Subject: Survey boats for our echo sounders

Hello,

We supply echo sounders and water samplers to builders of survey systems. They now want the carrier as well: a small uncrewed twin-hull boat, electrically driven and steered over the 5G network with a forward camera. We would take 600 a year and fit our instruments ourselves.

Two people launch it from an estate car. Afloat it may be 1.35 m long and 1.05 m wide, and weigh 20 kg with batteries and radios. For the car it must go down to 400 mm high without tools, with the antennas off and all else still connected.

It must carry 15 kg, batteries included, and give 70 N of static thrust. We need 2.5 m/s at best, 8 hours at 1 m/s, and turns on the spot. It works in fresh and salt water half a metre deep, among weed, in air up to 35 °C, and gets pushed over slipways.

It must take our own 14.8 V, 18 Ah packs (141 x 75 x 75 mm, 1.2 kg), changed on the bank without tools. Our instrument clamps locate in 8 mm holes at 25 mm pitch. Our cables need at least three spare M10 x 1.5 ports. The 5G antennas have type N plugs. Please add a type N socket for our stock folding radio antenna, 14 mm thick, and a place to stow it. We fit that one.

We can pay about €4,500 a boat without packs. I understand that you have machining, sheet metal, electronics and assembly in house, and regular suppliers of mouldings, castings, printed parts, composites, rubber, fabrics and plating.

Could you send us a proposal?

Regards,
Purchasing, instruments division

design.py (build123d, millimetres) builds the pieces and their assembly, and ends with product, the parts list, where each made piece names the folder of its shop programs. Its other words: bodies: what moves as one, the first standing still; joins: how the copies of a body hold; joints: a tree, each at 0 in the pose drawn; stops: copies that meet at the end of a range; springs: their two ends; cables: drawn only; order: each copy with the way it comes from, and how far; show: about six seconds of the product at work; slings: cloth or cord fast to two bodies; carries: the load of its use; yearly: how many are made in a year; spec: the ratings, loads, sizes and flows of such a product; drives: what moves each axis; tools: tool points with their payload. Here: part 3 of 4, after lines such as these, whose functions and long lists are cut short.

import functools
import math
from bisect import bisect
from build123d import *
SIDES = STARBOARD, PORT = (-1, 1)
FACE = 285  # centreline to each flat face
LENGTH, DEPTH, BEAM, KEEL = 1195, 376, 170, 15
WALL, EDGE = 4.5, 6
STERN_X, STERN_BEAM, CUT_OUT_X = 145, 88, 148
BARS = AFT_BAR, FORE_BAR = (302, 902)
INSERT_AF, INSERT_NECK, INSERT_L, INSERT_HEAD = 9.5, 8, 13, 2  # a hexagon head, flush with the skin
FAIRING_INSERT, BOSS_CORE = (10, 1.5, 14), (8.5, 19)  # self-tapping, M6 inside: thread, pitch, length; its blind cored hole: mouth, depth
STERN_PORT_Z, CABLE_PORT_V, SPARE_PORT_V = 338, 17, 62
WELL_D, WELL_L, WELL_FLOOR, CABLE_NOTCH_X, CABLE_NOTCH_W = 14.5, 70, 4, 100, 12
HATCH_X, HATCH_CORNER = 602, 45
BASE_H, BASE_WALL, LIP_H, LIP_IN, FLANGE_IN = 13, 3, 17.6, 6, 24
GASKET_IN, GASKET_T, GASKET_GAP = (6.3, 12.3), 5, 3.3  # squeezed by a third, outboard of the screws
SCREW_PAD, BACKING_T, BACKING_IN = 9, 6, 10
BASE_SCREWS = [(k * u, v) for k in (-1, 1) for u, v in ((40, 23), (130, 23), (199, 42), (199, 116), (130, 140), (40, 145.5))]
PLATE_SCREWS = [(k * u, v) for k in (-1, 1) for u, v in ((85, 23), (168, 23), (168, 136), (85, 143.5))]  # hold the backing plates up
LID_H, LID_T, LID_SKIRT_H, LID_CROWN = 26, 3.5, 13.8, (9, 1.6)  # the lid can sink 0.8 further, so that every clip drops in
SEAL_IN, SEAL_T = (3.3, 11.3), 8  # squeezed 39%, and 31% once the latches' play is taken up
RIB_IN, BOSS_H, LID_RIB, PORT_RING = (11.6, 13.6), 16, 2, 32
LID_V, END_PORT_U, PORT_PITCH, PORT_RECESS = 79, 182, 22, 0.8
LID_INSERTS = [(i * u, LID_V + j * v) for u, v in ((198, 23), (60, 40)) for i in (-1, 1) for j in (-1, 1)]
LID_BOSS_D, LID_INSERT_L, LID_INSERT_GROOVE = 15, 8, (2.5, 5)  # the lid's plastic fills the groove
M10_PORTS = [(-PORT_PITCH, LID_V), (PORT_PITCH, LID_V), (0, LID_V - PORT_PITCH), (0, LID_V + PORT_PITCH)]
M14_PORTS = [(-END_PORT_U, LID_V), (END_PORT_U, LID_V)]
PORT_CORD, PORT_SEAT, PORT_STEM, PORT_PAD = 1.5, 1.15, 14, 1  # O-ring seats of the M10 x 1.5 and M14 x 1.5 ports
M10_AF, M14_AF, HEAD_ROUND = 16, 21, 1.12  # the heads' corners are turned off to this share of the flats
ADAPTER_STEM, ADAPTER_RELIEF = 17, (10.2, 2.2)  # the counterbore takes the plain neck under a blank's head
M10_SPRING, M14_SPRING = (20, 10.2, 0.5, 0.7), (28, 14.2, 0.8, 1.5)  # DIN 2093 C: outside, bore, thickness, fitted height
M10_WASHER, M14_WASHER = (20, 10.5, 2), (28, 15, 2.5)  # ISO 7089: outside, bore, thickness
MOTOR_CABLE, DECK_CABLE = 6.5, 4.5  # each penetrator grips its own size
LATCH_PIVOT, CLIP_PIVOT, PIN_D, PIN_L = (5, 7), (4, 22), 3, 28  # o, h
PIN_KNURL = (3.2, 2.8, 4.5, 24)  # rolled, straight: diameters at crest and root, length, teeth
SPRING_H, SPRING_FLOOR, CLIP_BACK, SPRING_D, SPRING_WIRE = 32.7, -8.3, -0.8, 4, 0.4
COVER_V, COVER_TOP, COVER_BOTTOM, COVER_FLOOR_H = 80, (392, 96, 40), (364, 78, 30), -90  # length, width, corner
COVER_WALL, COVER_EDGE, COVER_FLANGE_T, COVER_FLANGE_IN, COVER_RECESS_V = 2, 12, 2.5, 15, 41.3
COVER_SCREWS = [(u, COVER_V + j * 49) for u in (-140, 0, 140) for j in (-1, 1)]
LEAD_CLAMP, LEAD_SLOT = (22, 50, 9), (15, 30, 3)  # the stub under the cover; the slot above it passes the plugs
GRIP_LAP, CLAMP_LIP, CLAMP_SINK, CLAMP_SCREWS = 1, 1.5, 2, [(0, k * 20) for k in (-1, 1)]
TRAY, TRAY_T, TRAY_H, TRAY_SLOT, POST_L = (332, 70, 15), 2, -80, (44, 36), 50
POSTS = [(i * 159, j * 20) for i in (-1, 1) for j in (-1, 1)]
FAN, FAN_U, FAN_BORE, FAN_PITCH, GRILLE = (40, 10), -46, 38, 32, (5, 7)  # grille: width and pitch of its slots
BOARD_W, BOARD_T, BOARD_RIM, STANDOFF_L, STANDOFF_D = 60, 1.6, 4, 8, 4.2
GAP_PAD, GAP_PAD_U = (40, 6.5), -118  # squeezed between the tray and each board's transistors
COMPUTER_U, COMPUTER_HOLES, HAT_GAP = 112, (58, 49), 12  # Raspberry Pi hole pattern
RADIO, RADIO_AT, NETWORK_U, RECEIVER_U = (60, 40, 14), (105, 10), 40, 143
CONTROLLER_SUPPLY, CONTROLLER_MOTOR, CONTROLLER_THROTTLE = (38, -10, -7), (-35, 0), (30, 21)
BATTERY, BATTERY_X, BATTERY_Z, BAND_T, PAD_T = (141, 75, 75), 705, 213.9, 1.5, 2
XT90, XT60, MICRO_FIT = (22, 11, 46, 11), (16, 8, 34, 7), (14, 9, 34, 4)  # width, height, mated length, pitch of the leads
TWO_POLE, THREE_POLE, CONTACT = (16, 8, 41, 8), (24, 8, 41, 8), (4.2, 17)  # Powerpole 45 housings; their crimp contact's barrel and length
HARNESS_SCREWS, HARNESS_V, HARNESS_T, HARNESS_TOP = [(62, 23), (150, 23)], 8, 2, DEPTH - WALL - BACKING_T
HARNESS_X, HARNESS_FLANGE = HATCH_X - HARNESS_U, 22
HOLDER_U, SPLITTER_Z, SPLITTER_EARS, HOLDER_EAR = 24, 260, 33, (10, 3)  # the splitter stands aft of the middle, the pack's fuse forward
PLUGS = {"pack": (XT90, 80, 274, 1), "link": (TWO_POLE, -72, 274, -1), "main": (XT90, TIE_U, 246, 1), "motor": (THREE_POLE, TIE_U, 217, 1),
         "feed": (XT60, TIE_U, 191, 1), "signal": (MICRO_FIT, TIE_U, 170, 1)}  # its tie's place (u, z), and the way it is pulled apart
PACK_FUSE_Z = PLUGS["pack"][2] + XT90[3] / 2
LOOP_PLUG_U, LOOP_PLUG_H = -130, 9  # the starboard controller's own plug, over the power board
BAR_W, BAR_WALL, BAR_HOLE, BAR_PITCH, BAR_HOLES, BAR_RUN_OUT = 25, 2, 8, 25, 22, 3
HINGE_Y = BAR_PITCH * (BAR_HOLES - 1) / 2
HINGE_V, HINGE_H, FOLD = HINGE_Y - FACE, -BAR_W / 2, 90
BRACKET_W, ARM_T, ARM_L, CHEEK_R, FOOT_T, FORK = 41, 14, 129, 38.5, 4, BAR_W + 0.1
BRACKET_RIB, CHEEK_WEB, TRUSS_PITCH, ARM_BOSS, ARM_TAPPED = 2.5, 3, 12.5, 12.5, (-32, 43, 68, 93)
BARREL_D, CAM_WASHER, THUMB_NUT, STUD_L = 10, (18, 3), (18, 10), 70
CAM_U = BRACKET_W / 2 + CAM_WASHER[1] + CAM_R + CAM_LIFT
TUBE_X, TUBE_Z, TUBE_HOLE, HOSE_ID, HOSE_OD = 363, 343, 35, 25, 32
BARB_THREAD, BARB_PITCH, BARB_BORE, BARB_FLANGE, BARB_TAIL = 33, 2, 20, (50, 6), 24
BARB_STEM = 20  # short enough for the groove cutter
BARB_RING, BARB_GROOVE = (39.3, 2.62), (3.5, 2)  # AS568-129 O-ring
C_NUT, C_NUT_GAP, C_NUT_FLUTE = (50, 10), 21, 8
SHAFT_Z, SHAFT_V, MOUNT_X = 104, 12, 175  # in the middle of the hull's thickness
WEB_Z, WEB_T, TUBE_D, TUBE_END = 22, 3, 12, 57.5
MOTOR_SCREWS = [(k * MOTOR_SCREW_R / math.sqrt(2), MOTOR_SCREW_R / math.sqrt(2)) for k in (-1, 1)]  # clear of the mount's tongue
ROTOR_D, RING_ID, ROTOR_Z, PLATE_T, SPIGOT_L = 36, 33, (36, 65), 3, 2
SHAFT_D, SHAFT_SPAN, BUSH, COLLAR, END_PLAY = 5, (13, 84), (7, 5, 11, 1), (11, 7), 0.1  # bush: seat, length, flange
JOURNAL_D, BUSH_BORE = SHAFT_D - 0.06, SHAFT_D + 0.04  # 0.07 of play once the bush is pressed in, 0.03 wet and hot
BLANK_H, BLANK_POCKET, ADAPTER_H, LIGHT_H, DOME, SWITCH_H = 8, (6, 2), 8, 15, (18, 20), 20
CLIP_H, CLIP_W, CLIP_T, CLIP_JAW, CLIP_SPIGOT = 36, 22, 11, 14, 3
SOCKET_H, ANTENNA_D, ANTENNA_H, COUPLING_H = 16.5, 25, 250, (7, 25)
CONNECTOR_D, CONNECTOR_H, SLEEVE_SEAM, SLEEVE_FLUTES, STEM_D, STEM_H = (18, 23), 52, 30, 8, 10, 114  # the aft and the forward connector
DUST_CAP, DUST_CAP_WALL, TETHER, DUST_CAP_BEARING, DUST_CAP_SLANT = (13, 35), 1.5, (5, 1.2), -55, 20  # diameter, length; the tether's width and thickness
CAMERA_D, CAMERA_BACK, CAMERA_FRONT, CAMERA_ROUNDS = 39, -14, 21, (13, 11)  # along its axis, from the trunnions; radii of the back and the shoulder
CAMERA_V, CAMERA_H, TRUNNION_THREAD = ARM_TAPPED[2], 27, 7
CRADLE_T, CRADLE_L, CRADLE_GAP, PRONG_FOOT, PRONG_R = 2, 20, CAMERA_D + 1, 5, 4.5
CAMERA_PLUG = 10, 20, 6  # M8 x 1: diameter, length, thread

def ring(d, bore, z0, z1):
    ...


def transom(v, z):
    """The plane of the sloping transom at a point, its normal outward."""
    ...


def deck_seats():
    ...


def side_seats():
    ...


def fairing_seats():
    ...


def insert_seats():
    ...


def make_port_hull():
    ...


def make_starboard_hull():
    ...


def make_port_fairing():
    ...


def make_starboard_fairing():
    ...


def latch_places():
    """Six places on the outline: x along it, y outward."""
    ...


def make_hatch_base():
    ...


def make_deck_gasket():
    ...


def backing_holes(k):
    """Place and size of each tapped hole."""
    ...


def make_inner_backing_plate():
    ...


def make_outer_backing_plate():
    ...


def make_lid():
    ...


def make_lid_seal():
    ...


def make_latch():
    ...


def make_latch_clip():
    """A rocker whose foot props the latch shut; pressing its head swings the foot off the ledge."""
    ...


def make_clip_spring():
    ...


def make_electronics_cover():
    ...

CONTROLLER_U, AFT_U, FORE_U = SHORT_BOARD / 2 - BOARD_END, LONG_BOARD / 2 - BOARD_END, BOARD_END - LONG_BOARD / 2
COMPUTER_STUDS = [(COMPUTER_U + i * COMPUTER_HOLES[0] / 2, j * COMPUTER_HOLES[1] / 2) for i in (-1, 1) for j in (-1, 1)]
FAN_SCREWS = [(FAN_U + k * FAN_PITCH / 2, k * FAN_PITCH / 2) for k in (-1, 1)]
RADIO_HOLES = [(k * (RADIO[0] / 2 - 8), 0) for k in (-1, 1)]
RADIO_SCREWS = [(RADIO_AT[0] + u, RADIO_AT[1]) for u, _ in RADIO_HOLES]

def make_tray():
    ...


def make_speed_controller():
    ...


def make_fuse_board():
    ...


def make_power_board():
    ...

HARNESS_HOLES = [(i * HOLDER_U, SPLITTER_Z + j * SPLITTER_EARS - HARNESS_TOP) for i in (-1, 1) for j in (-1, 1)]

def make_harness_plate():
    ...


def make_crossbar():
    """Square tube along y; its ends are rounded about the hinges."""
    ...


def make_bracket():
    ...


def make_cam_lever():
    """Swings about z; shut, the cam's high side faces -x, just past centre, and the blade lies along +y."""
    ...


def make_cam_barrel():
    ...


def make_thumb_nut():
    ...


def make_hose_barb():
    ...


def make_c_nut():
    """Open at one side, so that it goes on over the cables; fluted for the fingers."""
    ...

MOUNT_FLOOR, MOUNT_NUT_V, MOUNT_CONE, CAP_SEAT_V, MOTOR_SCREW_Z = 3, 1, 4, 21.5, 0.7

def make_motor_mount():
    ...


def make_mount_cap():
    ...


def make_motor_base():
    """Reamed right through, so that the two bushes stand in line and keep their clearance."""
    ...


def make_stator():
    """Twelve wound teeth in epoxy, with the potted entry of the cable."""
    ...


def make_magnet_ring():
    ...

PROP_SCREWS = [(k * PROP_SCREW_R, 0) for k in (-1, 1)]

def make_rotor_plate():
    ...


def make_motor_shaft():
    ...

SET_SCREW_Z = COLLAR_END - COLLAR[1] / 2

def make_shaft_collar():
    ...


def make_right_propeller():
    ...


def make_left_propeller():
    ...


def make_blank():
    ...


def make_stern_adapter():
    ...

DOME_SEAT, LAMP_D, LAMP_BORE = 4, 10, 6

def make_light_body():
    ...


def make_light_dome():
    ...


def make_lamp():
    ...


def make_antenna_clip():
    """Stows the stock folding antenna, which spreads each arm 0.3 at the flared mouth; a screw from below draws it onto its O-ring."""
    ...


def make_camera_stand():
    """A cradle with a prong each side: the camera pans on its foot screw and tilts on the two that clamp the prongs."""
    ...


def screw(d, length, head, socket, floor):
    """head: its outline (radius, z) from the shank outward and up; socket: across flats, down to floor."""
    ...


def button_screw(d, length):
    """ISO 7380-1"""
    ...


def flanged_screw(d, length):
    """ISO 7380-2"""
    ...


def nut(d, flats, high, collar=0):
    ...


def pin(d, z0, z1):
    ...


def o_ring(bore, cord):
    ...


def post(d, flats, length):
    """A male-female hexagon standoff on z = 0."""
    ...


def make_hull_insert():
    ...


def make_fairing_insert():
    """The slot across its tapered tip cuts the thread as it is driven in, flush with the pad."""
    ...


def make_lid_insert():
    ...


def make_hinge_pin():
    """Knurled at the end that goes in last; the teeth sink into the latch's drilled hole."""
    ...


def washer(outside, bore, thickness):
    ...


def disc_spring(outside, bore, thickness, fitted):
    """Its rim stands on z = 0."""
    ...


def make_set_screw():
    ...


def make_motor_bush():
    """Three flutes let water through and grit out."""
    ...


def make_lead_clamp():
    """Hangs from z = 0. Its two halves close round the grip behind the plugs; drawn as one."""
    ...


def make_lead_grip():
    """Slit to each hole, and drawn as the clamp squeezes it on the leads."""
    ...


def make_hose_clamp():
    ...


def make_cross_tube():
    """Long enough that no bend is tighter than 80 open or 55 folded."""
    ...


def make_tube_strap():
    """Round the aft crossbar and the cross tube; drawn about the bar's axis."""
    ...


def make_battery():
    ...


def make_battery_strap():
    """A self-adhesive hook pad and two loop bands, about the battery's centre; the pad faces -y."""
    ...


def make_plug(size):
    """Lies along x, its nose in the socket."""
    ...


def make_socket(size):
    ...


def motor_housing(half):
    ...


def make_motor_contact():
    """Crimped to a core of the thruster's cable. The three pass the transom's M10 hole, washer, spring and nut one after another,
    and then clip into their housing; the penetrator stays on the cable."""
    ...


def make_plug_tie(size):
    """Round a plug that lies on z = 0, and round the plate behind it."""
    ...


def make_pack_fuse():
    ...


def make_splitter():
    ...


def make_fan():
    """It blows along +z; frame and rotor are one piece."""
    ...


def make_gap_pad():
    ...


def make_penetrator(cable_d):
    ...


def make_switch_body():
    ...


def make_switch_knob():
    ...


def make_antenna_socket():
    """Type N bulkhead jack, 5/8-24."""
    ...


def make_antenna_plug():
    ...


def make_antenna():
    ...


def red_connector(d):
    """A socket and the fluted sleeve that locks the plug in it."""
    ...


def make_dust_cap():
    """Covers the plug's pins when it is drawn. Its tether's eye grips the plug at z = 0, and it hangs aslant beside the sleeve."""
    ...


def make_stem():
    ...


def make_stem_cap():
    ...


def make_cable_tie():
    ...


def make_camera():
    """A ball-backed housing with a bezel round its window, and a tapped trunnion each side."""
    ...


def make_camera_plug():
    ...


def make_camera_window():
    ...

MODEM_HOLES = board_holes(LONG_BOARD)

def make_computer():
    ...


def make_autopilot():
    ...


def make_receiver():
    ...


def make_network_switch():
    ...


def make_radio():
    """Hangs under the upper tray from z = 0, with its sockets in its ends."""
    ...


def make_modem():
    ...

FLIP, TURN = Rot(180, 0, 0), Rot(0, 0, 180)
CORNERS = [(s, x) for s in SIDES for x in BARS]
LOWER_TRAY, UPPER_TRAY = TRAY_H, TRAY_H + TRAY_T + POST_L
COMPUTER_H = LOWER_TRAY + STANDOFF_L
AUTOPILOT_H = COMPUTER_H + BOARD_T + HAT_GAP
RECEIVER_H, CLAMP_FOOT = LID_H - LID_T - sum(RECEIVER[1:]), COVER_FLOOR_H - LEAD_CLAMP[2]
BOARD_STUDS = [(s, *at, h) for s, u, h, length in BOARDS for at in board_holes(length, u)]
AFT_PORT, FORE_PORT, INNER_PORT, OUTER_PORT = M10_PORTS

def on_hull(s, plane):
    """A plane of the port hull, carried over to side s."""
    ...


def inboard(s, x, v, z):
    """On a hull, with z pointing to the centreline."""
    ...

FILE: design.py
def stern_port(s, v, out=0):
    return on_hull(s, transom(v, STERN_PORT_Z)) * Pos(0, 0, out)


def on_deck(s, x=HATCH_X):
    """Hatches and brackets are turned round, not mirrored, for the starboard hull."""
    return Pos(x, s * FACE, DEPTH) * Rot(0, 0, 90 - 90 * s)


def on_tray(s, u, v, h):
    return Pos(HATCH_X + u, s * (FACE + COVER_V) + v, DEPTH + h)


def lid_port(s, at, up=0):
    return Pos(HATCH_X + at[0], s * (FACE + at[1]), DEPTH + LID_H - PORT_RECESS * (at in M10_PORTS) + up)


def on_motor(s, x=0, y=0, z=0):
    return Plane((CUT_OUT_X, s * (FACE + SHAFT_V), SHAFT_Z), (0, 0, 1), (-1, 0, 0)).location * Pos(x, y, z)


def on_mount(s, x=0, y=0, z=0):
    """The mount and the motor's base are turned over for the starboard hull."""
    return on_motor(s) * Rot(0, 0, 90 - 90 * s) * Pos(x, y, z)


def outward(x):
    return 1 if x == FORE_BAR else -1


def through_bar(s, x, out, station=0):
    """Along the hinge bolt (station 0) or the clamp stud (1), z away from the boat's middle."""
    return Plane((x + outward(x) * out, s * (HINGE_Y - station * BAR_PITCH), DEPTH + HINGE_H), (0, 0, 1), (outward(x), 0, 0)).location


def on_cam(s, x):
    return Plane(through_bar(s, x, CAM_U, 1).position, (outward(x), 0, 0), (0, 0, -s * outward(x))).location


def on_fuse_board(s):
    """The starboard one is turned round, its inlet aft."""
    return on_tray(s, s * AFT_U, 0, UPPER_TRAY + STANDOFF_L) * Rot(0, 0, 90 - 90 * s)

def on_harness(s, u, z, out=0):
    """On the harness plate's face: y up, z outward."""
    return Plane((HARNESS_X + u, s * (FACE + HARNESS_V + HARNESS_T + out), z), (-s, 0, 0), (0, s, 0)).location


def plug_u(name):
    """Where a plug parts; the tie lies round the middle of its fixed half."""
    size, u, _, way_off = PLUGS[name]
    return u + way_off * size[2] / 4


def on_plug(s, name):
    """The socket lies aft, but for the pack's own."""
    size, _, z, _ = PLUGS[name]
    return on_harness(s, plug_u(name), z, size[1] / 2) * Rot(0, 0, 180 * ((s == PORT) != (name == "pack")))


def plug_places(name):
    return [on_plug(s, name) for s in SIDES]


def tie_places(name, sides=SIDES):
    return [on_harness(s, *PLUGS[name][1:3]) for s in sides]


XT90_PLACES = plug_places("pack") + [on_plug(STARBOARD, "main")]
XT60_PLACES = plug_places("feed") + [on_tray(STARBOARD, LOOP_PLUG_U, CONTROLLER_SUPPLY[1], LOOP_PLUG_H)]
HOLDER_SCREWS = [*[(s, HOLDER_U, SPLITTER_Z + SPLITTER_EARS) for s in SIDES], *[(STARBOARD, -HOLDER_U, SPLITTER_Z + k * SPLITTER_EARS) for k in (-1, 1)]]
UNDER_HARNESS = [on_hull(s, Plane((HATCH_X - u, v, HARNESS_TOP - HARNESS_T), (1, 0, 0), (0, 0, -1))) for s in SIDES for u, v in HARNESS_SCREWS]
LATCHES = [on_deck(s) * place for s in SIDES for place in latch_places()]
BACKING_PLATES = [on_deck(s) * Pos(0, 0, -WALL - drop) * Rot(0, turn, 0) for s in SIDES for drop, turn in ((BACKING_T, 0), (0, 180))]
ON_CAMERA_STAND = Pos(FORE_BAR, FACE + CAMERA_V, DEPTH + ARM_T)
ON_CAMERA = ON_CAMERA_STAND * Pos(0, 0, CAMERA_H) * Plane.YZ.location
LID_FITTINGS = [(s, at) for s in SIDES for at in M10_PORTS]
LID_NUTS = [fitting_at for fitting_at in LID_FITTINGS if fitting_at != (STARBOARD, AFT_PORT)]
M10_UNDER, M14_UNDER = -(LID_T - PORT_RECESS + PORT_PAD), -LID_T
RING_H = PORT_CORD / 2 - PORT_SEAT


def copies(part, places):
    return [place * part for place in places]


if __name__ == "__main__":
    insert = lambda d, length: ring(d + 1, d, -length, 0)
    m10_ring, m10_nut, m14_ring, m14_nut = o_ring(10, PORT_CORD), nut(10, M10_AF, 5), o_ring(14, PORT_CORD), nut(14, M14_AF, 7)
    m3_screw, m6_screw, lock_nut = button_screw(3, 6), flanged_screw(6, 14), nut(6, 10, 5.2, 1.8)
    assembly = Compound(children=[
        *copies(make_crossbar(), [Pos(x, 0, DEPTH + HINGE_H) for x in BARS]),  # Crossbar
        *copies(ring(BAR_HOLE + 0.04, 6.1, 0.1 - BAR_W / 2, BAR_W / 2 - 0.1), [through_bar(s, x, 0, k) for k in (0, 1) for s, x in CORNERS]),  # Bar sleeve
        *copies(make_bracket(), [on_deck(s, x) for s, x in CORNERS]),  # Bracket
        *copies(button_screw(6, 50), [through_bar(s, x, BRACKET_W / 2) for s, x in CORNERS]),  # Hinge bolt
        *copies(ring(12, 6.4, 0, 1.6), [through_bar(s, x, -BRACKET_W / 2) * FLIP for s, x in CORNERS]),  # Hinge washer
        *copies(lock_nut, [through_bar(s, x, -BRACKET_W / 2 - 1.6) * FLIP for s, x in CORNERS]),  # Hinge nut
        *copies(make_cam_lever(), [on_cam(s, x) for s, x in CORNERS]),  # Cam lever
        *copies(make_cam_barrel(), [on_cam(s, x) for s, x in CORNERS]),  # Cam barrel
        *copies(pin(6, -STUD_L, 0), [through_bar(s, x, CAM_U + 3, 1) for s, x in CORNERS]),  # Clamp stud
        *copies(ring(CAM_WASHER[0], 6.4, 0, CAM_WASHER[1]), [through_bar(s, x, BRACKET_W / 2, 1) for s, x in CORNERS]),  # Cam washer
        *copies(make_thumb_nut(), [through_bar(s, x, -BRACKET_W / 2, 1) * FLIP for s, x in CORNERS]),  # Thumb nut
        make_cross_tube(),  # Cross tube-1
        Pos(AFT_BAR, 0, DEPTH + HINGE_H) * make_tube_strap(),  # Tube strap-1

        Pos(0, -FACE, 0) * make_starboard_hull(),  # Starboard hull-1
        Pos(0, FACE, 0) * make_port_hull(),  # Port hull-1
        *copies(make_hull_insert(), [on_hull(s, seat) for s in SIDES for seat in insert_seats()]),  # Hull insert
        *copies(make_fairing_insert(), [on_hull(s, seat) for s in SIDES for seat in fairing_seats()]),  # Fairing insert
        *copies(flanged_screw(6, 20), [on_hull(s, seat.offset(ARM_T)) for s in SIDES for seat in deck_seats()]),  # Deck screw
        *copies(m6_screw, [on_hull(s, seat.offset(FOOT_T)) for s in SIDES for seat in side_seats()]),  # Side screw
        Pos(0, -FACE, 0) * make_starboard_fairing(),  # Starboard fairing-1
        Pos(0, FACE, 0) * make_port_fairing(),  # Port fairing-1
        *copies(m6_screw, [on_hull(s, seat.offset(WELL_FLOOR)) for s in SIDES for seat in fairing_seats()]),  # Fairing screw
        *copies(make_penetrator(MOTOR_CABLE), [stern_port(s, CABLE_PORT_V) for s in SIDES]),  # Stern penetrator
        *copies(make_stern_adapter(), [stern_port(s, SPARE_PORT_V) for s in SIDES]),  # Stern adapter
        *copies(make_blank(), [stern_port(s, SPARE_PORT_V, ADAPTER_H) for s in SIDES] + [lid_port(STARBOARD, at) for at in (FORE_PORT, INNER_PORT)]),  # Blank
        *copies(m10_ring, [stern_port(s, v, out + RING_H) for s in SIDES for v, out in ((CABLE_PORT_V, 0), (SPARE_PORT_V, ADAPTER_H))]),  # Stern ring
        *copies(m14_ring, [stern_port(s, SPARE_PORT_V, RING_H) for s in SIDES]),  # Adapter ring
        *copies(washer(*M10_WASHER), [stern_port(s, CABLE_PORT_V, -WALL) * FLIP for s in SIDES]),  # Stern washer
        *copies(washer(*M14_WASHER), [stern_port(s, SPARE_PORT_V, -WALL) * FLIP for s in SIDES]),  # Adapter washer
        *copies(disc_spring(*M10_SPRING), [stern_port(s, CABLE_PORT_V, -WALL - M10_WASHER[2]) * FLIP for s in SIDES]),  # Stern spring
        *copies(disc_spring(*M14_SPRING), [stern_port(s, SPARE_PORT_V, -WALL - M14_WASHER[2]) * FLIP for s in SIDES]),  # Adapter spring
        *copies(m10_nut, [stern_port(s, CABLE_PORT_V, -WALL - M10_WASHER[2] - M10_SPRING[3]) * FLIP for s in SIDES]),  # Stern nut
        *copies(m14_nut, [stern_port(s, SPARE_PORT_V, -WALL - M14_WASHER[2] - M14_SPRING[3]) * FLIP for s in SIDES]),  # Adapter nut
        *copies(make_hose_barb(), [inboard(s, TUBE_X, 0, TUBE_Z) for s in SIDES]),  # Hose barb
        *copies(o_ring(*BARB_RING), [inboard(s, TUBE_X, BARB_RING[1] / 2 - BARB_GROOVE[1], TUBE_Z) for s in SIDES]),  # Barb ring
        *copies(make_c_nut(), [inboard(s, TUBE_X, WALL, TUBE_Z) * FLIP for s in SIDES]),  # C-nut
        *copies(make_hose_clamp(), [inboard(s, TUBE_X, -BARB_FLANGE[1] - 8, TUBE_Z) * Rot(0, 0, 180) for s in SIDES]),  # Hose clamp
        *copies(make_battery_strap(), [on_deck(s, BATTERY_X) * Pos(0, WALL + PAD_T + BAND_T + BATTERY[1] / 2, BATTERY_Z - DEPTH) for s in SIDES]),  # Battery strap
        *copies(make_battery(), [on_deck(s, BATTERY_X) * Pos(0, WALL + PAD_T + BAND_T + BATTERY[1] / 2, BATTERY_Z - DEPTH) for s in SIDES]),  # Battery
        *copies(make_harness_plate(), [on_harness(s, 0, HARNESS_TOP, -HARNESS_T) for s in SIDES]),  # Harness plate
        *copies(washer(9, 4.3, 0.8), UNDER_HARNESS),  # Harness washer
        *copies(button_screw(4, 8), [place * Pos(0, 0, 0.8) for place in UNDER_HARNESS]),  # Harness screw
        *copies(make_pack_fuse(), [on_harness(s, HOLDER_U, PACK_FUSE_Z) for s in SIDES]),  # Pack fuse
        on_harness(STARBOARD, -HOLDER_U, SPLITTER_Z) * make_splitter(),  # Fused splitter-1
        *copies(m3_screw, [on_harness(*at, HOLDER_EAR[1]) for at in HOLDER_SCREWS]),  # Holder screw
        *copies(make_plug(XT90), XT90_PLACES),  # Battery plug
        *copies(make_socket(XT90), XT90_PLACES),  # Battery socket
        *copies(make_plug(XT60), XT60_PLACES),  # Feed plug
        *copies(make_socket(XT60), XT60_PLACES),  # Feed socket
        *copies(make_plug(TWO_POLE), plug_places("link")),  # Link plug
        *copies(make_socket(TWO_POLE), plug_places("link")),  # Link socket
        *copies(motor_housing(make_plug(THREE_POLE)), plug_places("motor")),  # Motor plug
        *copies(motor_housing(make_socket(THREE_POLE)), plug_places("motor")),  # Motor socket
        *copies(make_motor_contact(), [place * Pos(-THREE_POLE[2] / 2, k * THREE_POLE[3]) for place in plug_places("motor") for k in (-1, 0, 1)]),  # Motor contact
        *copies(make_plug(MICRO_FIT), plug_places("signal")),  # Signal plug
        *copies(make_socket(MICRO_FIT), plug_places("signal")),  # Signal socket
        *copies(make_plug_tie(XT90), tie_places("pack") + tie_places("main", [STARBOARD])),  # Battery tie
        *copies(make_plug_tie(XT60), tie_places("feed")),  # Feed tie
        *copies(make_plug_tie(TWO_POLE), tie_places("link")),  # Link tie
        *copies(make_plug_tie(THREE_POLE), tie_places("motor")),  # Motor tie
        *copies(make_plug_tie(MICRO_FIT), tie_places("signal")),  # Signal tie

        *copies(make_motor_mount(), [on_mount(s) for s in SIDES]),  # Motor mount
        *copies(make_mount_cap(), [inboard(s, MOUNT_X, 0, SHAFT_Z) * FLIP for s in SIDES]),  # Mount cap
        *copies(button_screw(6, 30), [inboard(s, MOUNT_X, CAP_SEAT_V, SHAFT_Z) * FLIP for s in SIDES]),  # Mount bolt
        *copies(lock_nut, [inboard(s, MOUNT_X, MOUNT_NUT_V, SHAFT_Z) * Rot(0, 0, 90) for s in SIDES]),  # Mount nut
        *copies(make_motor_base(), [on_mount(s) for s in SIDES]),  # Motor base
        *copies(insert(3, 5), [on_mount(s, *at, WEB_Z) * FLIP for s in SIDES for at in MOTOR_SCREWS]),  # Motor insert
        *copies(screw(3, 30, [(1.5, -1.86), (3.36, 0)], 2, -1.3), [on_mount(s, *at, MOTOR_SCREW_Z) * FLIP for s in SIDES for at in MOTOR_SCREWS]),  # Motor screw
        *copies(make_motor_bush(), [place for s in SIDES for place in (on_motor(s, z=WEB_Z), on_motor(s, z=TUBE_END) * FLIP)]),  # Motor bush
        *copies(make_stator(), [on_mount(s) for s in SIDES]),  # Stator
        *copies(make_magnet_ring(), [on_motor(s) for s in SIDES]),  # Magnet rotor
        *copies(make_rotor_plate(), [on_motor(s) for s in SIDES]),  # Rotor plate
        *copies(make_motor_shaft(), [on_motor(s) for s in SIDES]),  # Motor shaft
        *copies(make_shaft_collar(), [on_motor(s) for s in SIDES]),  # Shaft collar
        *copies(make_set_screw(), [on_motor(s, 0, -JOURNAL_D / 2 - 3, SET_SCREW_Z) * Rot(90, 0, 0) for s in SIDES]),  # Set screw
        on_motor(STARBOARD) * make_right_propeller(),  # Right propeller-1
        on_motor(PORT) * make_left_propeller(),  # Left propeller-1
        *copies(screw(3, 8, [(1.5, 0), (2.75, 0), (2.75, 2.7), (2.5, 3)], 2.5, 1.35), [on_motor(s, *at, ROTOR_Z[1] + 3) for s in SIDES for at in PROP_SCREWS]),  # Propeller screw

        *copies(make_hatch_base(), [on_deck(s) for s in SIDES]),  # Hatch base
        *copies(make_deck_gasket(), [on_deck(s) * Pos(0, 0, GASKET_GAP - GASKET_T) for s in SIDES]),  # Deck gasket
        *copies(make_inner_backing_plate(), BACKING_PLATES),  # Inner backing plate
        *copies(make_outer_backing_plate(), BACKING_PLATES),  # Outer backing plate
        *copies(button_screw(3, 10), [on_deck(s) * Pos(*at) for s in SIDES for at in PLATE_SCREWS]),  # Plate screw
        *copies(button_screw(4, 16), [on_deck(s) * Pos(*at, GASKET_GAP + BASE_WALL) for s in SIDES for at in BASE_SCREWS]),  # Base screw
        *copies(make_latch(), LATCHES),  # Latch
        *copies(make_latch_clip(), LATCHES),  # Latch clip
        *copies(make_clip_spring(), [place * Pos(0, SPRING_FLOOR, SPRING_H) * Rot(-90, 0, 0) for place in LATCHES]),  # Clip spring
        *copies(make_hinge_pin(), [place * Pos(-PIN_L / 2, *LATCH_PIVOT) * Rot(0, 90, 0) for place in LATCHES]),  # Latch pin
        *copies(make_hinge_pin(), [place * Pos(-PIN_L / 2, *CLIP_PIVOT) * Rot(0, 90, 0) for place in LATCHES]),  # Clip pin

        *copies(make_lid(), [on_deck(s) for s in SIDES]),  # Lid
        *copies(make_lid_seal(), [on_deck(s) * Pos(0, 0, LID_H - LID_T - SEAL_T) for s in SIDES]),  # Lid seal
        *copies(make_lid_insert(), [on_deck(s) * Pos(*at, LID_H) for s in SIDES for at in LID_INSERTS]),  # Lid insert
        *copies(insert(4, 6), [on_deck(s) * Pos(*at, BOSS_H) * FLIP for s in SIDES for at in COVER_SCREWS]),  # Cover insert
        *copies(make_electronics_cover(), [on_deck(s) for s in SIDES]),  # Electronics cover
        *copies(flanged_screw(4, 8), [on_deck(s) * Pos(*at, BOSS_H - COVER_FLANGE_T) * FLIP for s in SIDES for at in COVER_SCREWS]),  # Cover screw
        *copies(make_lead_clamp(), [on_tray(s, 0, 0, COVER_FLOOR_H) for s in SIDES]),  # Lead clamp
        *copies(make_lead_grip(), [on_tray(s, 0, 0, COVER_FLOOR_H - (LEAD_CLAMP[2] - CLAMP_LIP) / 2) * Rot(90 - 90 * s, 0, 0) for s in SIDES]),  # Lead grip
        *copies(insert(3, 5), [on_tray(s, *at, TRAY_H) for s in SIDES for at in CLAMP_SCREWS]),  # Lead clamp insert
        *copies(button_screw(3, 16), [on_tray(s, *at, CLAMP_FOOT + CLAMP_SINK) * FLIP for s in SIDES for at in CLAMP_SCREWS]),  # Lead clamp screw
        *copies(insert(3, 5), [on_tray(s, *at, TRAY_H) for s in SIDES for at in POSTS]),  # Tray insert
        *copies(make_tray(), [on_tray(s, 0, 0, h) for s in SIDES for h in (LOWER_TRAY, UPPER_TRAY)]),  # Tray
        *copies(post(3, 5.5, POST_L), [on_tray(s, *at, LOWER_TRAY + TRAY_T) for s in SIDES for at in POSTS]),  # Tray post
        *copies(m3_screw, [on_tray(s, *at, UPPER_TRAY + TRAY_T) for s in SIDES for at in POSTS]),  # Tray screw
        *copies(ring(STANDOFF_D, 3, 0, STANDOFF_L), [on_tray(*at) for at in BOARD_STUDS]),  # Board standoff
        *copies(m3_screw, [on_tray(*at) * Pos(0, 0, STANDOFF_L + BOARD_T) for at in BOARD_STUDS]),  # Board screw
        *copies(make_speed_controller(), [on_tray(s, CONTROLLER_U, 0, LOWER_TRAY + STANDOFF_L) for s in SIDES]),  # Speed controller
        *copies(make_fuse_board(), [on_fuse_board(s) for s in SIDES]),  # Fuse board
        on_tray(STARBOARD, AFT_U, 0, UPPER_TRAY + STANDOFF_L) * make_power_board(),  # Power board-1
        *copies(make_gap_pad(), [on_tray(s, GAP_PAD_U, 0, tray + TRAY_T) for s, tray in ((STARBOARD, LOWER_TRAY), (PORT, LOWER_TRAY), (STARBOARD, UPPER_TRAY))]),  # Gap pad
        *copies(make_fan(), [on_tray(s, FAN_U, 0, LOWER_TRAY + TRAY_T) for s in SIDES]),  # Fan
        *copies(button_screw(3, 12), [on_tray(s, *at, LOWER_TRAY + TRAY_T + FAN[1]) for s in SIDES for at in FAN_SCREWS]),  # Fan screw
        *copies(ring(STANDOFF_D, 2.5, 0, STANDOFF_L), [on_tray(STARBOARD, *at, LOWER_TRAY) for at in COMPUTER_STUDS]),  # Computer standoff
        on_tray(STARBOARD, COMPUTER_U, 0, COMPUTER_H) * TURN * make_computer(),  # Computer-1
        *copies(post(2.5, 5, HAT_GAP), [on_tray(STARBOARD, *at, COMPUTER_H + BOARD_T) for at in COMPUTER_STUDS]),  # Autopilot post
        on_tray(STARBOARD, COMPUTER_U, 0, AUTOPILOT_H) * TURN * make_autopilot(),  # Autopilot-1
        *copies(button_screw(2.5, 6), [on_tray(STARBOARD, *at, AUTOPILOT_H + BOARD_T) for at in COMPUTER_STUDS]),  # Autopilot screw
        on_tray(STARBOARD, RECEIVER_U, 0, RECEIVER_H) * make_receiver(),  # Satellite receiver-1
        on_tray(STARBOARD, NETWORK_U, 0, LOWER_TRAY + TRAY_T) * make_network_switch(),  # Ethernet switch-1
        on_tray(STARBOARD, *RADIO_AT, UPPER_TRAY) * make_radio(),  # Radio-1
        on_tray(PORT, FORE_U, 0, UPPER_TRAY + TRAY_T) * make_modem(),  # Modem-1
        *copies(m3_screw, [on_tray(STARBOARD, *at, UPPER_TRAY + TRAY_T) for at in RADIO_SCREWS]),  # Radio screw
        *copies(m3_screw, [on_tray(PORT, FORE_U + u, v, UPPER_TRAY) * FLIP for u, v in MODEM_HOLES]),  # Modem screw

        *copies(m10_ring, [lid_port(s, at, RING_H) for s, at in LID_FITTINGS]),  # Small port ring
        *copies(m14_ring, [lid_port(s, at, RING_H) for s in SIDES for at in M14_PORTS]),  # Large port ring
        *copies(washer(*M10_WASHER), [lid_port(s, at, M10_UNDER) * FLIP for s, at in LID_NUTS]),  # Small port washer
        *copies(washer(*M14_WASHER), [lid_port(s, at, M14_UNDER) * FLIP for s in SIDES for at in M14_PORTS]),  # Large port washer
        *copies(m10_nut, [lid_port(s, at, M10_UNDER - M10_WASHER[2]) * FLIP for s, at in LID_NUTS]),  # Small port nut
        *copies(m14_nut, [lid_port(s, at, M14_UNDER - M14_WASHER[2]) * FLIP * Rot(0, 0, 30) for s in SIDES for at in M14_PORTS]),  # Large port nut
        lid_port(STARBOARD, M14_PORTS[0]) * make_light_body(),  # Light body-1
        lid_port(STARBOARD, M14_PORTS[0], LIGHT_H - DOME_SEAT) * make_lamp(),  # Navigation lamp-1
        lid_port(STARBOARD, M14_PORTS[0], LIGHT_H - DOME_SEAT) * make_light_dome(),  # Light dome-1
        lid_port(STARBOARD, OUTER_PORT) * make_switch_body(),  # Switch body-1
        lid_port(STARBOARD, OUTER_PORT, SWITCH_H) * make_switch_knob(),  # Switch knob-1
        lid_port(STARBOARD, AFT_PORT) * make_antenna_clip(),  # Antenna clip-1
        lid_port(STARBOARD, AFT_PORT, -CLIP_SPIGOT) * FLIP * insert(4, 6),  # Clip insert-1
        lid_port(STARBOARD, AFT_PORT, M10_UNDER) * FLIP * ring(20, 4.3, 0, 1.5),  # Clip washer-1
        lid_port(STARBOARD, AFT_PORT, M10_UNDER - 1.5) * FLIP * button_screw(4, 10),  # Clip screw-1
        *copies(make_antenna_socket(), [lid_port(PORT, at) for at in M14_PORTS]),  # Antenna socket
        lid_port(STARBOARD, M14_PORTS[1]) * make_antenna_socket(),  # Radio socket-1
        *copies(make_antenna_plug(), [lid_port(PORT, at) for at in M14_PORTS]),  # Antenna plug
        *copies(make_antenna(), [lid_port(PORT, at) for at in M14_PORTS]),  # Antenna
        *copies(make_penetrator(DECK_CABLE), [lid_port(PORT, at) for at in (INNER_PORT, OUTER_PORT)]),  # Lid penetrator
        lid_port(PORT, AFT_PORT) * red_connector(CONNECTOR_D[0]),  # Red connector-1
        lid_port(PORT, FORE_PORT) * red_connector(CONNECTOR_D[1]),  # Wide red connector-1
        lid_port(PORT, FORE_PORT, CONNECTOR_H) * Rot(0, 0, DUST_CAP_BEARING) * make_dust_cap(),  # Red dust cap-1
        lid_port(PORT, AFT_PORT) * make_stem(),  # Yellow plug-1
        lid_port(PORT, FORE_PORT) * make_stem(),  # Grey plug-1
        *copies(make_stem_cap(), [lid_port(PORT, at) for at in (AFT_PORT, FORE_PORT)]),  # Plug cap
        lid_port(PORT, FORE_PORT, CONNECTOR_H + 4.5) * make_cable_tie(),  # Cable tie-1
        ON_CAMERA_STAND * make_camera_stand(),  # Camera stand-1
        ON_CAMERA_STAND * Pos(0, 0, CRADLE_T) * m6_screw,  # Stand screw-1
        ON_CAMERA * make_camera(),  # Camera-1
        ON_CAMERA * make_camera_window(),  # Camera window-1
        ON_CAMERA * Pos(0, 0, CAMERA_BACK) * make_camera_plug(),  # Camera plug-1
        *copies(button_screw(3, 8), [ON_CAMERA * Rot(0, 90 * s, 0) * Pos(0, 0, CRADLE_GAP / 2 + CRADLE_T) for s in SIDES]),  # Camera screw
    ])


# ---------------------------------------------------------------- product

UP, DOWN, AHEAD, ASTERN = [0, 0, 1], [0, 0, -1], [1, 0, 0], [-1, 0, 0]
SIDE = {STARBOARD: "starboard", PORT: "port"}
BLUE, BLACK, YELLOW, STEEL, ANODISED = "#0b5ab4 plastic", "#1c1c1e plastic", "#f0c800 plastic", "stainless steel", "#18181a anodised"


def named(piece, *numbers):
    return [f"{piece}-{k}" for k in numbers]


def of(s, piece, count=1):
    """The copies of a piece on one side; the starboard ones come first."""
    first = 1 + count * (s == PORT)
    return named(piece, *range(first, first + count))


def one(s, piece):
    return of(s, piece)[0]


def handed(s, piece):
    return f"{SIDE[s].capitalize()} {piece}-1"


def propeller(s):
    return "Left propeller-1" if s == PORT else "Right propeller-1"


def point(place, *at):
    return [round(c, 2) for c in (place * Pos(*at)).position]


def way(place, *along):
    return [round(c, 4) for c in (place * Pos(*along)).position - place.position]


def made(folder, material, finish, **more):
    return {"folder": folder, "material": material, "finish": finish, **more}


def bought(name, material, finish, grams=None, threads=(), **more):
    return {"bought": name, "material": material, "finish": finish, **({"grams": grams} if grams else {}),
            **({"threads": list(threads)} if threads else {}), **more}


def thread(male, d, pitch, z0, z1, x=0, y=0):
    return {"male": male, "d": d, "pitch": pitch, "from": [x, y, z0], "to": [x, y, z1]}


def standard(name, finish=STEEL):
    return {"bought": name, "finish": finish, **({"material": "stainless steel 316"} if finish == STEEL else {})}


def flanged(d, pitch, length):
    return bought(f"flanged button screw ISO 7380-2 M{d}x{length}, A4", "stainless steel 316", STEEL, threads=[thread(True, d, pitch, 0, -length)])


def penetrator(cable_d):
    return bought(f"sealing cable penetrator M10 for {cable_d} mm cable", "aluminium 7075-T6", ANODISED, 12, [M10_STEM])


def seal(bore, cord):
    return {"bought": f"ORING {bore}x{cord}", "material": "rubber NBR", "finish": "black rubber"}


M10_STEM, M14_STEM = thread(True, 10, 1.5, 0, -PORT_STEM), thread(True, 14, 1.5, 0, -PORT_STEM)
MOTOR = "frameless brushless outrunner motor 36 x 26, 12 teeth, 14 magnets, 470 rpm/V, 16.8 V 400 W, potted"
SWITCH, ANTENNA, CAMERA_UNIT = "sealed rotary switch M10, 24 V 5 A", "5G omnidirectional antenna, type N plug", "waterproof Ethernet camera, M8 socket, power over Ethernet 9 to 30 V, 2 W"
PLUG, MOTOR_PLUG = "underwater dummy plug, 8 pins", "Powerpole, three poles, 45 A, with crimp contacts that clip in"
LEAD_ENTRY = "split cable entry frame 22 x 50 with slit rubber strain-relief grip, for leads of 2 to 6.5"
HINGE_PIN = bought(f"hinge pin {PIN_D} x {PIN_L}, one end knurled to {PIN_KNURL[0]}, A4", "stainless steel 316", STEEL)

PIECES = {
    "Starboard hull": made("starboard_hull", "LDPE", BLUE), "Port hull": made("port_hull", "LDPE", BLUE),
    "Starboard fairing": made("starboard_fairing", "ASA", BLACK), "Port fairing": made("port_fairing", "ASA", BLACK),
    "Crossbar": made("crossbar", "aluminium 6063-T6", ANODISED),
    "Bracket": made("bracket", "PA6-GF30", BLACK, threads=[thread(False, 6, 1, ARM_T, 0, 0, v) for v in ARM_TAPPED]),
    "Cam lever": made("cam_lever", "PA6-GF30", BLACK),
    "Cam barrel": made("cam_barrel", "stainless steel 316", STEEL, threads=[{"male": False, "d": 6, "pitch": 1, "from": [-BARREL_D / 2, 0, 0], "to": [BARREL_D / 2, 0, 0]}]),
    "Thumb nut": made("thumb_nut", "aluminium 6061-T6", ANODISED, threads=[thread(False, 6, 1, 0, THUMB_NUT[1])]),
    "Hose barb": made("hose_barb", "acetal (POM)", BLACK, threads=[thread(True, BARB_THREAD, BARB_PITCH, -3.5, -BARB_STEM)]),
    "C-nut": made("c_nut", "aluminium 6061-T6", ANODISED, threads=[thread(False, BARB_THREAD, BARB_PITCH, 0, C_NUT[1])]),

    "Stern adapter": made("stern_adapter", "aluminium 6061-T6", ANODISED,
                          threads=[thread(True, 14, 1.5, 0, -ADAPTER_STEM), thread(False, 10, 1.5, ADAPTER_H - ADAPTER_RELIEF[1], ADAPTER_H - PORT_STEM - 1)]),
    "Blank": made("blank", "aluminium 6061-T6", ANODISED, threads=[M10_STEM]),
    "Motor mount": made("motor_mount", "PBT-GF30", BLACK), "Mount cap": made("mount_cap", "acetal (POM)", BLACK),
    "Motor base": made("motor_base", "PBT-GF30", BLACK),
    "Rotor plate": made("rotor_plate", "aluminium 6061-T6", "#55575a anodised", threads=[thread(False, 3, 0.5, ROTOR_Z[1], ROTOR_Z[1] - 5, *at) for at in PROP_SCREWS]),
    "Motor shaft": made("motor_shaft", "stainless steel 316", STEEL),
    "Shaft collar": made("shaft_collar", "stainless steel 316", STEEL, threads=[{"male": False, "d": 3, "pitch": 0.5, "from": [0, -COLLAR[0] / 2, SET_SCREW_Z], "to": [0, -SHAFT_D / 2, SET_SCREW_Z]}]),
    "Right propeller": made("right_propeller", "PA6-GF30", YELLOW), "Left propeller": made("left_propeller", "PA6-GF30", YELLOW),
    "Hatch base": made("hatch_base", "PA6-GF30", BLACK),
    # Soft closed-cell EPDM sponge, ASTM D1056 2A1 (14 to 35 kPa at a quarter), so that a pinch frees each latch
    "Deck gasket": made("deck_gasket", "foam", "black rubber"), "Lid seal": made("lid_seal", "foam", "black rubber"),
    **{f"{name.capitalize()} backing plate": made(f"{name}_backing_plate", "aluminium 5052-H32", "aluminium",
                                                  threads=[thread(False, d, {3: 0.5, 4: 0.7}[d], 0, BACKING_T, *at) for at, d in backing_holes(k)])
       for name, k in (("inner", -1), ("outer", 1))},
    "Latch": made("latch", "PA6-GF30", BLACK), "Latch clip": made("latch_clip", "acetal (POM)", BLACK),
    "Clip spring": made("clip_spring", "stainless steel 316", STEEL),
    "Lid": made("lid", "ASA", BLACK),
    "Electronics cover": made("electronics_cover", "ABS V0", "#2c2c2e plastic"),
    "Tray": made("tray", "aluminium 5052-H32", "aluminium", threads=[thread(False, 3, 0.5, 0, TRAY_T, *at) for at in FAN_SCREWS]),
    "Harness plate": made("harness_plate", "aluminium 5052-H32", "aluminium", threads=[thread(False, 3, 0.5, 0, HARNESS_T, *at) for at in HARNESS_HOLES]),
    "Speed controller": made("speed_controller", "FR4", "green"), "Fuse board": made("fuse_board", "FR4", "green"),
    "Power board": made("power_board", "FR4", "green"),
    "Light body": made("light_body", "aluminium 6061-T6", ANODISED, threads=[M14_STEM]), "Light dome": made("light_dome", "acrylic", "clear"),
    "Antenna clip": made("antenna_clip", "PA12", BLACK),
    "Camera stand": made("camera_stand", "aluminium 5052-H32", ANODISED),

    "Bar sleeve": bought("polymer sleeve bearing 6 x 8 x 25", "acetal (POM)", BLACK),
    "Hinge bolt": standard("ISO7380 M6x50"), "Hinge washer": standard("ISO7089 M6"), "Hinge nut": standard("ISO7040 M6"),
    "Clamp stud": standard(f"ROD M6x{STUD_L}"),  # set in its barrel with threadlocker, so that only the thumb nut turns
    "Cam washer": bought("nylon washer 6.4 x 18 x 3", "PA6", BLACK),
    "Cross tube": bought("wire-helix polyurethane hose 25 x 32, smooth cover, least bend radius 45, cut to length", "TPE", "#38383a rubber", flexible=True),
    "Tube strap": bought("hook-and-loop strap 16 wide", "fabric", "black fabric", 5),
    "Hose clamp": bought("worm-drive hose clamp 25 to 40, A4", "stainless steel 316", STEEL),
    "Hull insert": bought("blind hexagon-headed moulded-in insert M6 x 13, with serrated anchor flange 12, A4", "stainless steel 316", STEEL, threads=[thread(False, 6, 1, 0, 2 - INSERT_L)]),
    "Fairing insert": bought("slotted self-tapping thread insert for plastics, M6 inside, 10 x 1.5 outside, 14 long, A4", "stainless steel 316", STEEL,
                             threads=[thread(True, FAIRING_INSERT[0], -FAIRING_INSERT[1], 0, -FAIRING_INSERT[2]), thread(False, 6, 1, 0, -FAIRING_INSERT[2])]),
    "Lid insert": bought("blind hexagon moulded-in insert M6 x 8, with anchor groove, A4", "stainless steel 316", STEEL, threads=[thread(False, 6, 1, 0, 1 - LID_INSERT_L)]),
    "Deck screw": flanged(6, 1, 20), "Side screw": flanged(6, 1, 14), "Fairing screw": flanged(6, 1, 14), "Stand screw": flanged(6, 1, 14),
    "Cover screw": flanged(4, 0.7, 8), "Base screw": standard("ISO7380 M4x16"), "Plate screw": standard("ISO7380 M3x10"),  # all screws from M2.5 to M4 have a nylon patch, save the thrusters' own
    "Stern penetrator": penetrator(MOTOR_CABLE), "Lid penetrator": penetrator(DECK_CABLE),
    "Stern ring": seal(10, PORT_CORD), "Small port ring": seal(10, PORT_CORD), "Adapter ring": seal(14, PORT_CORD),
    "Large port ring": seal(14, PORT_CORD), "Barb ring": seal(*BARB_RING),
    # Bulkhead nuts bear on plastic. In the lid they have a nylon patch and go on dry, with 2 N m, so that nothing crazes the ASA.
    # In the hull they take threadlocker and are turned until the disc springs stand at their fitted height,
    # which puts under 4 MPa on the polyethylene and keeps the heads down as it creeps
    "Stern spring": bought("disc spring DIN 2093 C, 20 x 10.2 x 0.5, free height 1.15, 245 N as fitted, stainless", "stainless steel 316", STEEL),
    "Adapter spring": bought("disc spring DIN 2093 C, 28 x 14.2 x 0.8, free height 1.8, 490 N as fitted, stainless", "stainless steel 316", STEEL),
    "Stern washer": standard("ISO7089 M10"), "Small port washer": standard("ISO7089 M10"),
    "Adapter washer": standard("ISO7089 M14"), "Large port washer": standard("ISO7089 M14"),
    "Stern nut": standard("ISO4035 M10"), "Small port nut": standard("ISO4035 M10"),
    "Adapter nut": standard("ISO4035 M14x1.5"), "Large port nut": standard("ISO4035 M14x1.5"),
    "Battery": bought("lithium-ion battery pack 14.8 V 18 Ah, 60 A, with protection board and thermistor", "PVC", "#2a5db0 plastic", 1200),
    "Pack fuse": bought("holder with screw ear and MAXI blade fuse 32 V 40 A", "PA6", BLACK, 22),
    "Fused splitter": bought("moulded two-pole battery splitter with screw ears and MAXI blade fuse 32 V 60 A", "PA6", BLACK, 70),
    **{f"{name} {half}": bought(f"keyed inline connector {kind}", "PA6", finish, grams) for half in ("plug", "socket") for name, kind, finish, grams in (
        ("Battery", "XT90-S, anti-spark, 90 A", YELLOW, 8), ("Feed", "XT60, 60 A", YELLOW, 4), ("Link", "Powerpole, two poles, 45 A", "#c0281e plastic", 6),
        ("Motor", MOTOR_PLUG, BLACK, 6), ("Signal", "Micro-Fit 3.0, eight poles, 5 A", BLACK, 3))},
    "Motor contact": bought(f"keyed inline connector {MOTOR_PLUG}", "copper", "chrome", 1),
    **{f"{name} tie": bought("cable tie 3.6 x 140, nylon, 180 N", "PA6", BLACK, flexible=True) for name in ("Battery", "Feed", "Link", "Motor", "Signal")},
    "Harness screw": standard("ISO7380 M4x8"), "Harness washer": standard("ISO7089 M4"),
    # A hook pad that stays in the hull and two loop bands that come out with the pack, as one piece
    "Battery strap": bought("hook-and-loop battery strap, with a pad of adhesive for polyethylene", "fabric", "black fabric", 20),
    "Mount bolt": standard("ISO7380 M6x30"), "Mount nut": standard("ISO7040 M6"),
    "Motor insert": bought("knurled heat-set insert M3 x 5, A4", "stainless steel 316", STEEL, threads=[thread(False, 3, 0.5, 0, -5)]),
    "Motor bush": bought("flanged polymer plain bearing 5 x 7 x 5, fluted, water lubricated", "acetal (POM)", "#d8d2b8 plastic"),
    "Stator": bought(MOTOR, "electrical steel M270-35A", "#2d6a4a plastic", 58),
    "Magnet rotor": bought(MOTOR, "mild steel S235", "#55575a paint", 52),
    "Motor screw": standard("ISO10642 M3x30"), "Set screw": standard("ISO4026 M3x3"), "Propeller screw": standard("ISO4762 M3x8"),  # with threadlocker
    "Latch pin": HINGE_PIN, "Clip pin": HINGE_PIN,
    "Cover insert": standard("INSERT M4x6", "brass"), "Tray insert": standard("INSERT M3x5", "brass"),
    "Lead clamp": bought(LEAD_ENTRY, "PA6", BLACK), "Lead grip": bought(LEAD_ENTRY, "rubber EPDM", "black rubber"),
    "Lead clamp insert": standard("INSERT M3x5", "brass"), "Lead clamp screw": standard("ISO7380 M3x16"),
    "Tray post": bought("brass pillar M3 x 50, male and female", "brass C360", "brass",
                        threads=[thread(True, 3, 0.5, 0, -6), thread(False, 3, 0.5, POST_L, POST_L - 7)]),
    "Autopilot post": bought("brass pillar M2.5 x 12, male and female", "brass C360", "brass",
                             threads=[thread(True, 2.5, 0.45, 0, -6), thread(False, 2.5, 0.45, HAT_GAP, HAT_GAP - 7)]),
    "Board standoff": standard(f"STANDOFF M3x{STANDOFF_L}"), "Computer standoff": standard(f"STANDOFF M2.5x{STANDOFF_L}"),
    **{name: standard("ISO7380 M3x6") for name in ("Tray screw", "Board screw", "Radio screw", "Modem screw", "Holder screw")}, "Camera screw": standard("ISO7380 M3x8"),
    "Autopilot screw": standard("ISO7380 M2.5x6"), "Clip screw": standard("ISO7380 M4x10"), "Clip insert": standard("INSERT M4x6", "brass"),
    "Clip washer": bought("mudguard washer 4.3 x 20 x 1.5, A4", "stainless steel 316", STEEL),
    "Fan": bought("axial fan 40 x 40 x 10, 5 V 0.6 W, 10 m3/h", "PBT-GF30", BLACK, 14), "Fan screw": standard("ISO7380 M3x12"),
    "Gap pad": bought("self-adhesive acrylic thermal gap pad 40 x 40 x 6.5, insulating, 3 W/mK", "rubber", "#8a8f96 rubber", 20),
    "Computer": bought("Raspberry Pi 4 computer with heat sink, 5 V 6 W", "FR4", "#1f7a3c plastic", 50),
    "Autopilot": bought("autopilot board with gyro, accelerometer, standby compass and barometer, 5 V 1 W", "FR4", "#1d4f9c plastic", 24),
    "Satellite receiver": bought("GNSS receiver and compass module with patch antenna, 5 V 0.3 W", "FR4", "#b8a078 plastic", 16),
    "Ethernet switch": bought("three-port Ethernet switch module, input 9 to 30 V, 0.5 W", "FR4", "#1d1d1f plastic", 9),
    "Radio": bought("2.4 GHz wireless router module, input 9 to 30 V, 4 W", "aluminium 6061-T6", "aluminium", 55,
                    [thread(False, 3, 0.5, 0, -6, *at) for at in RADIO_HOLES]),
    "Modem": bought("5G modem router, input 9 to 30 V, 6 W, three Ethernet sockets, two with power over Ethernet out", "aluminium 6061-T6",
                    "#3a3d42 paint", 240, [thread(False, 3, 0.5, 0, 6, *at) for at in MODEM_HOLES]),
    "Navigation lamp": bought("LED lamp, white, all round, 5 V 1 W", "PC", "white plastic", 3),
    "Switch body": bought(SWITCH, "aluminium 6061-T6", ANODISED, 13, [M10_STEM]), "Switch knob": bought(SWITCH, "aluminium 6061-T6", ANODISED, 5),
    "Antenna socket": bought("sealed type N bulkhead jack, M14", "brass C360", "chrome", 32, [M14_STEM, thread(True, 15.88, 1.058, 6.5, SOCKET_H - 2)]),
    "Radio socket": bought("sealed type N bulkhead jack, M14", "brass C360", "chrome", 32, [M14_STEM]),  # for the stock antenna, which is not fitted
    "Antenna plug": bought(ANTENNA, "brass C360", "#b9b6a8 paint", 40, [thread(False, 15.88, 1.058, COUPLING_H[0], SOCKET_H)]),
    "Antenna": bought(ANTENNA, "PVC", "white plastic", 70),
    "Red connector": bought("underwater bulkhead connector M10 with locking sleeve, 8 pins", "acetal (POM)", "#d8201c plastic", 30, [M10_STEM]),
    "Wide red connector": bought("underwater bulkhead connector M10 with heavy locking sleeve 23, 8 pins", "acetal (POM)", "#d8201c plastic", 40, [M10_STEM]),
    "Red dust cap": bought("tethered dust cap for a 10 mm plug", "TPE", "#f0564a plastic", 2),
    "Yellow plug": bought(PLUG + ", yellow", "PVC", "#f2d070 plastic", 9), "Grey plug": bought(PLUG + ", grey", "PVC", "#4a4a4c plastic", 9),
    "Plug cap": bought("end cap for a 10 mm plug", "PVC", "#303032 plastic", 2),
    "Cable tie": bought("cable tie 3.6 x 140, nylon, 180 N", "PA6", BLACK, flexible=True),
    "Camera": bought(CAMERA_UNIT, "aluminium 6061-T6", "white paint", 60,
                     [thread(False, 8, 1, CAMERA_BACK, CAMERA_BACK + CAMERA_PLUG[2] + 1),
                      *[{"male": False, "d": 3, "pitch": 0.5, "from": [k * CRADLE_GAP / 2, 0, 0], "to": [k * (CRADLE_GAP / 2 - TRUNNION_THREAD), 0, 0]} for k in (-1, 1)]]),
    "Camera plug": bought("moulded M8 Ethernet plug, D-coded, IP67", "PA6", BLACK, 7, [thread(True, 8, 1, 0, CAMERA_PLUG[2])]),
    "Camera window": bought(CAMERA_UNIT, "glass", "#c8ced4 plastic", 1),
}

HULL_PIECES = {"Bracket": 2, "Hinge bolt": 2, "Hinge washer": 2, "Hinge nut": 2, "Hull insert": 6, "Fairing insert": 2, "Deck screw": 4, "Side screw": 2,
               "Fairing screw": 2, "Stern penetrator": 1, "Stern adapter": 1, "Blank": 1, "Stern ring": 2, "Adapter ring": 1,
               "Stern washer": 1, "Adapter washer": 1, "Stern spring": 1, "Adapter spring": 1, "Stern nut": 1, "Adapter nut": 1,
               "Hose barb": 1, "Barb ring": 1, "C-nut": 1, "Hose clamp": 1, "Battery strap": 1,
               "Battery": 1, "Motor mount": 1, "Mount cap": 1, "Mount bolt": 1, "Mount nut": 1, "Motor base": 1, "Motor insert": 2,
               "Motor screw": 2, "Motor bush": 2, "Stator": 1, "Hatch base": 1, "Deck gasket": 1, "Base screw": 12,
               "Inner backing plate": 2, "Outer backing plate": 2, "Plate screw": 8, "Harness plate": 1, "Harness washer": 2, "Harness screw": 2,
               "Pack fuse": 1, "Holder screw": 1, "Motor contact": 3,
               **{f"{name} {part}": 1 for name in ("Battery", "Feed", "Link", "Motor", "Signal") for part in ("plug", "socket", "tie")}}
MAIN_PLUG, LOOP_PLUG = ([f"{name} plug-3", f"{name} socket-3"] for name in ("Battery", "Feed"))
ROTOR_PIECES = {"Magnet rotor": 1, "Rotor plate": 1, "Motor shaft": 1, "Shaft collar": 1, "Set screw": 1, "Propeller screw": 2}
LID_PIECES = {"Lid": 1, "Lid seal": 1, "Lid insert": 8, "Cover insert": 6, "Electronics cover": 1, "Cover screw": 6,
              "Lead clamp": 1, "Lead grip": 1, "Lead clamp insert": 2, "Lead clamp screw": 2,
              "Tray insert": 4, "Tray": 2, "Tray post": 4, "Tray screw": 4, "Board standoff": 4, "Board screw": 4,
              "Speed controller": 1, "Fuse board": 1, "Gap pad": 1, "Fan": 1, "Fan screw": 2,
              "Small port ring": 4, "Large port ring": 2, "Large port washer": 2, "Large port nut": 2}
FOUR, RED_CONNECTORS = (1, 2, 3, 4), ["Red connector-1", "Wide red connector-1"]
FUSE_STUDS, POWER_STUDS = {STARBOARD: range(9, 13), PORT: range(13, 17)}, range(17, 21)
SMALL_NUTS, SMALL_WASHERS = ({STARBOARD: named(piece, 1, 2, 3), PORT: named(piece, 4, 5, 6, 7)} for piece in ("Small port nut", "Small port washer"))
LID_EXTRAS = {
    STARBOARD: [*named("Board standoff", *POWER_STUDS), *named("Board screw", *POWER_STUDS), "Power board-1", *named("Computer standoff", *FOUR),
                "Computer-1", *named("Autopilot post", *FOUR), "Autopilot-1", *named("Autopilot screw", *FOUR), "Satellite receiver-1", "Radio-1",
                *named("Radio screw", 1, 2), "Light body-1", "Navigation lamp-1", "Light dome-1", "Switch body-1", "Antenna clip-1",
                "Clip insert-1", "Clip washer-1", "Clip screw-1", "Radio socket-1", *named("Blank", 3, 4), "Gap pad-3", "Ethernet switch-1", *LOOP_PLUG],
    PORT: ["Modem-1", *named("Modem screw", *FOUR), *named("Antenna socket", 1, 2), "Yellow plug-1", "Grey plug-1", "Cable tie-1", *RED_CONNECTORS, "Red dust cap-1",
           *[c for piece in ("Antenna plug", "Antenna", "Lid penetrator", "Plug cap") for c in named(piece, 1, 2)]]}
HULL_EXTRAS = {STARBOARD: ["Fused splitter-1", *named("Holder screw", 3, 4), *MAIN_PLUG, "Battery tie-3"],
               PORT: ["Camera stand-1", "Stand screw-1", "Camera-1", "Camera window-1", "Camera plug-1", *named("Camera screw", 1, 2)]}
LATCH_NUMBERS = range(1, len(LATCHES) + 1)


def all_of(s, counts):
    return [c for piece, count in counts.items() for c in of(s, piece, count)]


def latch_side(k):
    return STARBOARD if k <= len(LATCHES) / 2 else PORT


BODIES = {
    "frame": named("Crossbar", 1, 2),
    **{f"{SIDE[s]} hull": [handed(s, "hull"), handed(s, "fairing"), *all_of(s, HULL_PIECES), *HULL_EXTRAS[s]] for s in SIDES},
    **{f"{SIDE[s]} rotor": [*all_of(s, ROTOR_PIECES), propeller(s)] for s in SIDES},
    **{f"{SIDE[s]} lid": [*all_of(s, LID_PIECES), *named("Board standoff", *FUSE_STUDS[s]), *named("Board screw", *FUSE_STUDS[s]),
                          *SMALL_WASHERS[s], *SMALL_NUTS[s], *LID_EXTRAS[s]] for s in SIDES},
    **{f"lever {k}": [f"Cam lever-{k}"] for k in FOUR},
    **{f"latch {k}": [f"Latch-{k}", f"Latch pin-{k}", f"Clip pin-{k}", f"Clip spring-{k}"] for k in LATCH_NUMBERS},
    **{f"clip {k}": [f"Latch clip-{k}"] for k in LATCH_NUMBERS},
    "switch knob": ["Switch knob-1"],
}

JOINS = [["Tube strap-1", "Crossbar-1", "tie"], ["Tube strap-1", "Cross tube-1", "tie"],
         ["Navigation lamp-1", "Light body-1", "glue"], ["Light dome-1", "Light body-1", "glue"],
         ["Satellite receiver-1", "Lid-1", "glue"], ["Ethernet switch-1", "Tray-1", "glue"], ["Gap pad-3", "Tray-2", "glue"],
         ["Clip insert-1", "Antenna clip-1", "press"],
         ["Yellow plug-1", "Red connector-1", "press"], ["Grey plug-1", "Wide red connector-1", "press"], ["Red dust cap-1", "Grey plug-1", "press"],
         ["Plug cap-1", "Yellow plug-1", "glue"], ["Plug cap-2", "Grey plug-1", "glue"], ["Cable tie-1", "Grey plug-1", "tie"],
         *[[f"Bar sleeve-{k}", f"Crossbar-{2 - k % 2}", "press"] for k in range(1, 9)],
         *[[f"{piece}-{k}", f"Latch-{k}", "press"] for k in LATCH_NUMBERS for piece in ("Latch pin", "Clip pin")],
         *[[c, "Tray-2", "press"] for c in named("Board standoff", *POWER_STUDS)], *[[c, "Tray-1", "press"] for c in named("Computer standoff", *FOUR)],
         ["Battery tie-3", "Battery socket-3", "tie"], ["Battery tie-3", "Harness plate-1", "tie"]]
FIXED_HALVES = {"Battery": "plug", "Link": "plug", "Motor": "socket", "Feed": "socket", "Signal": "socket"}
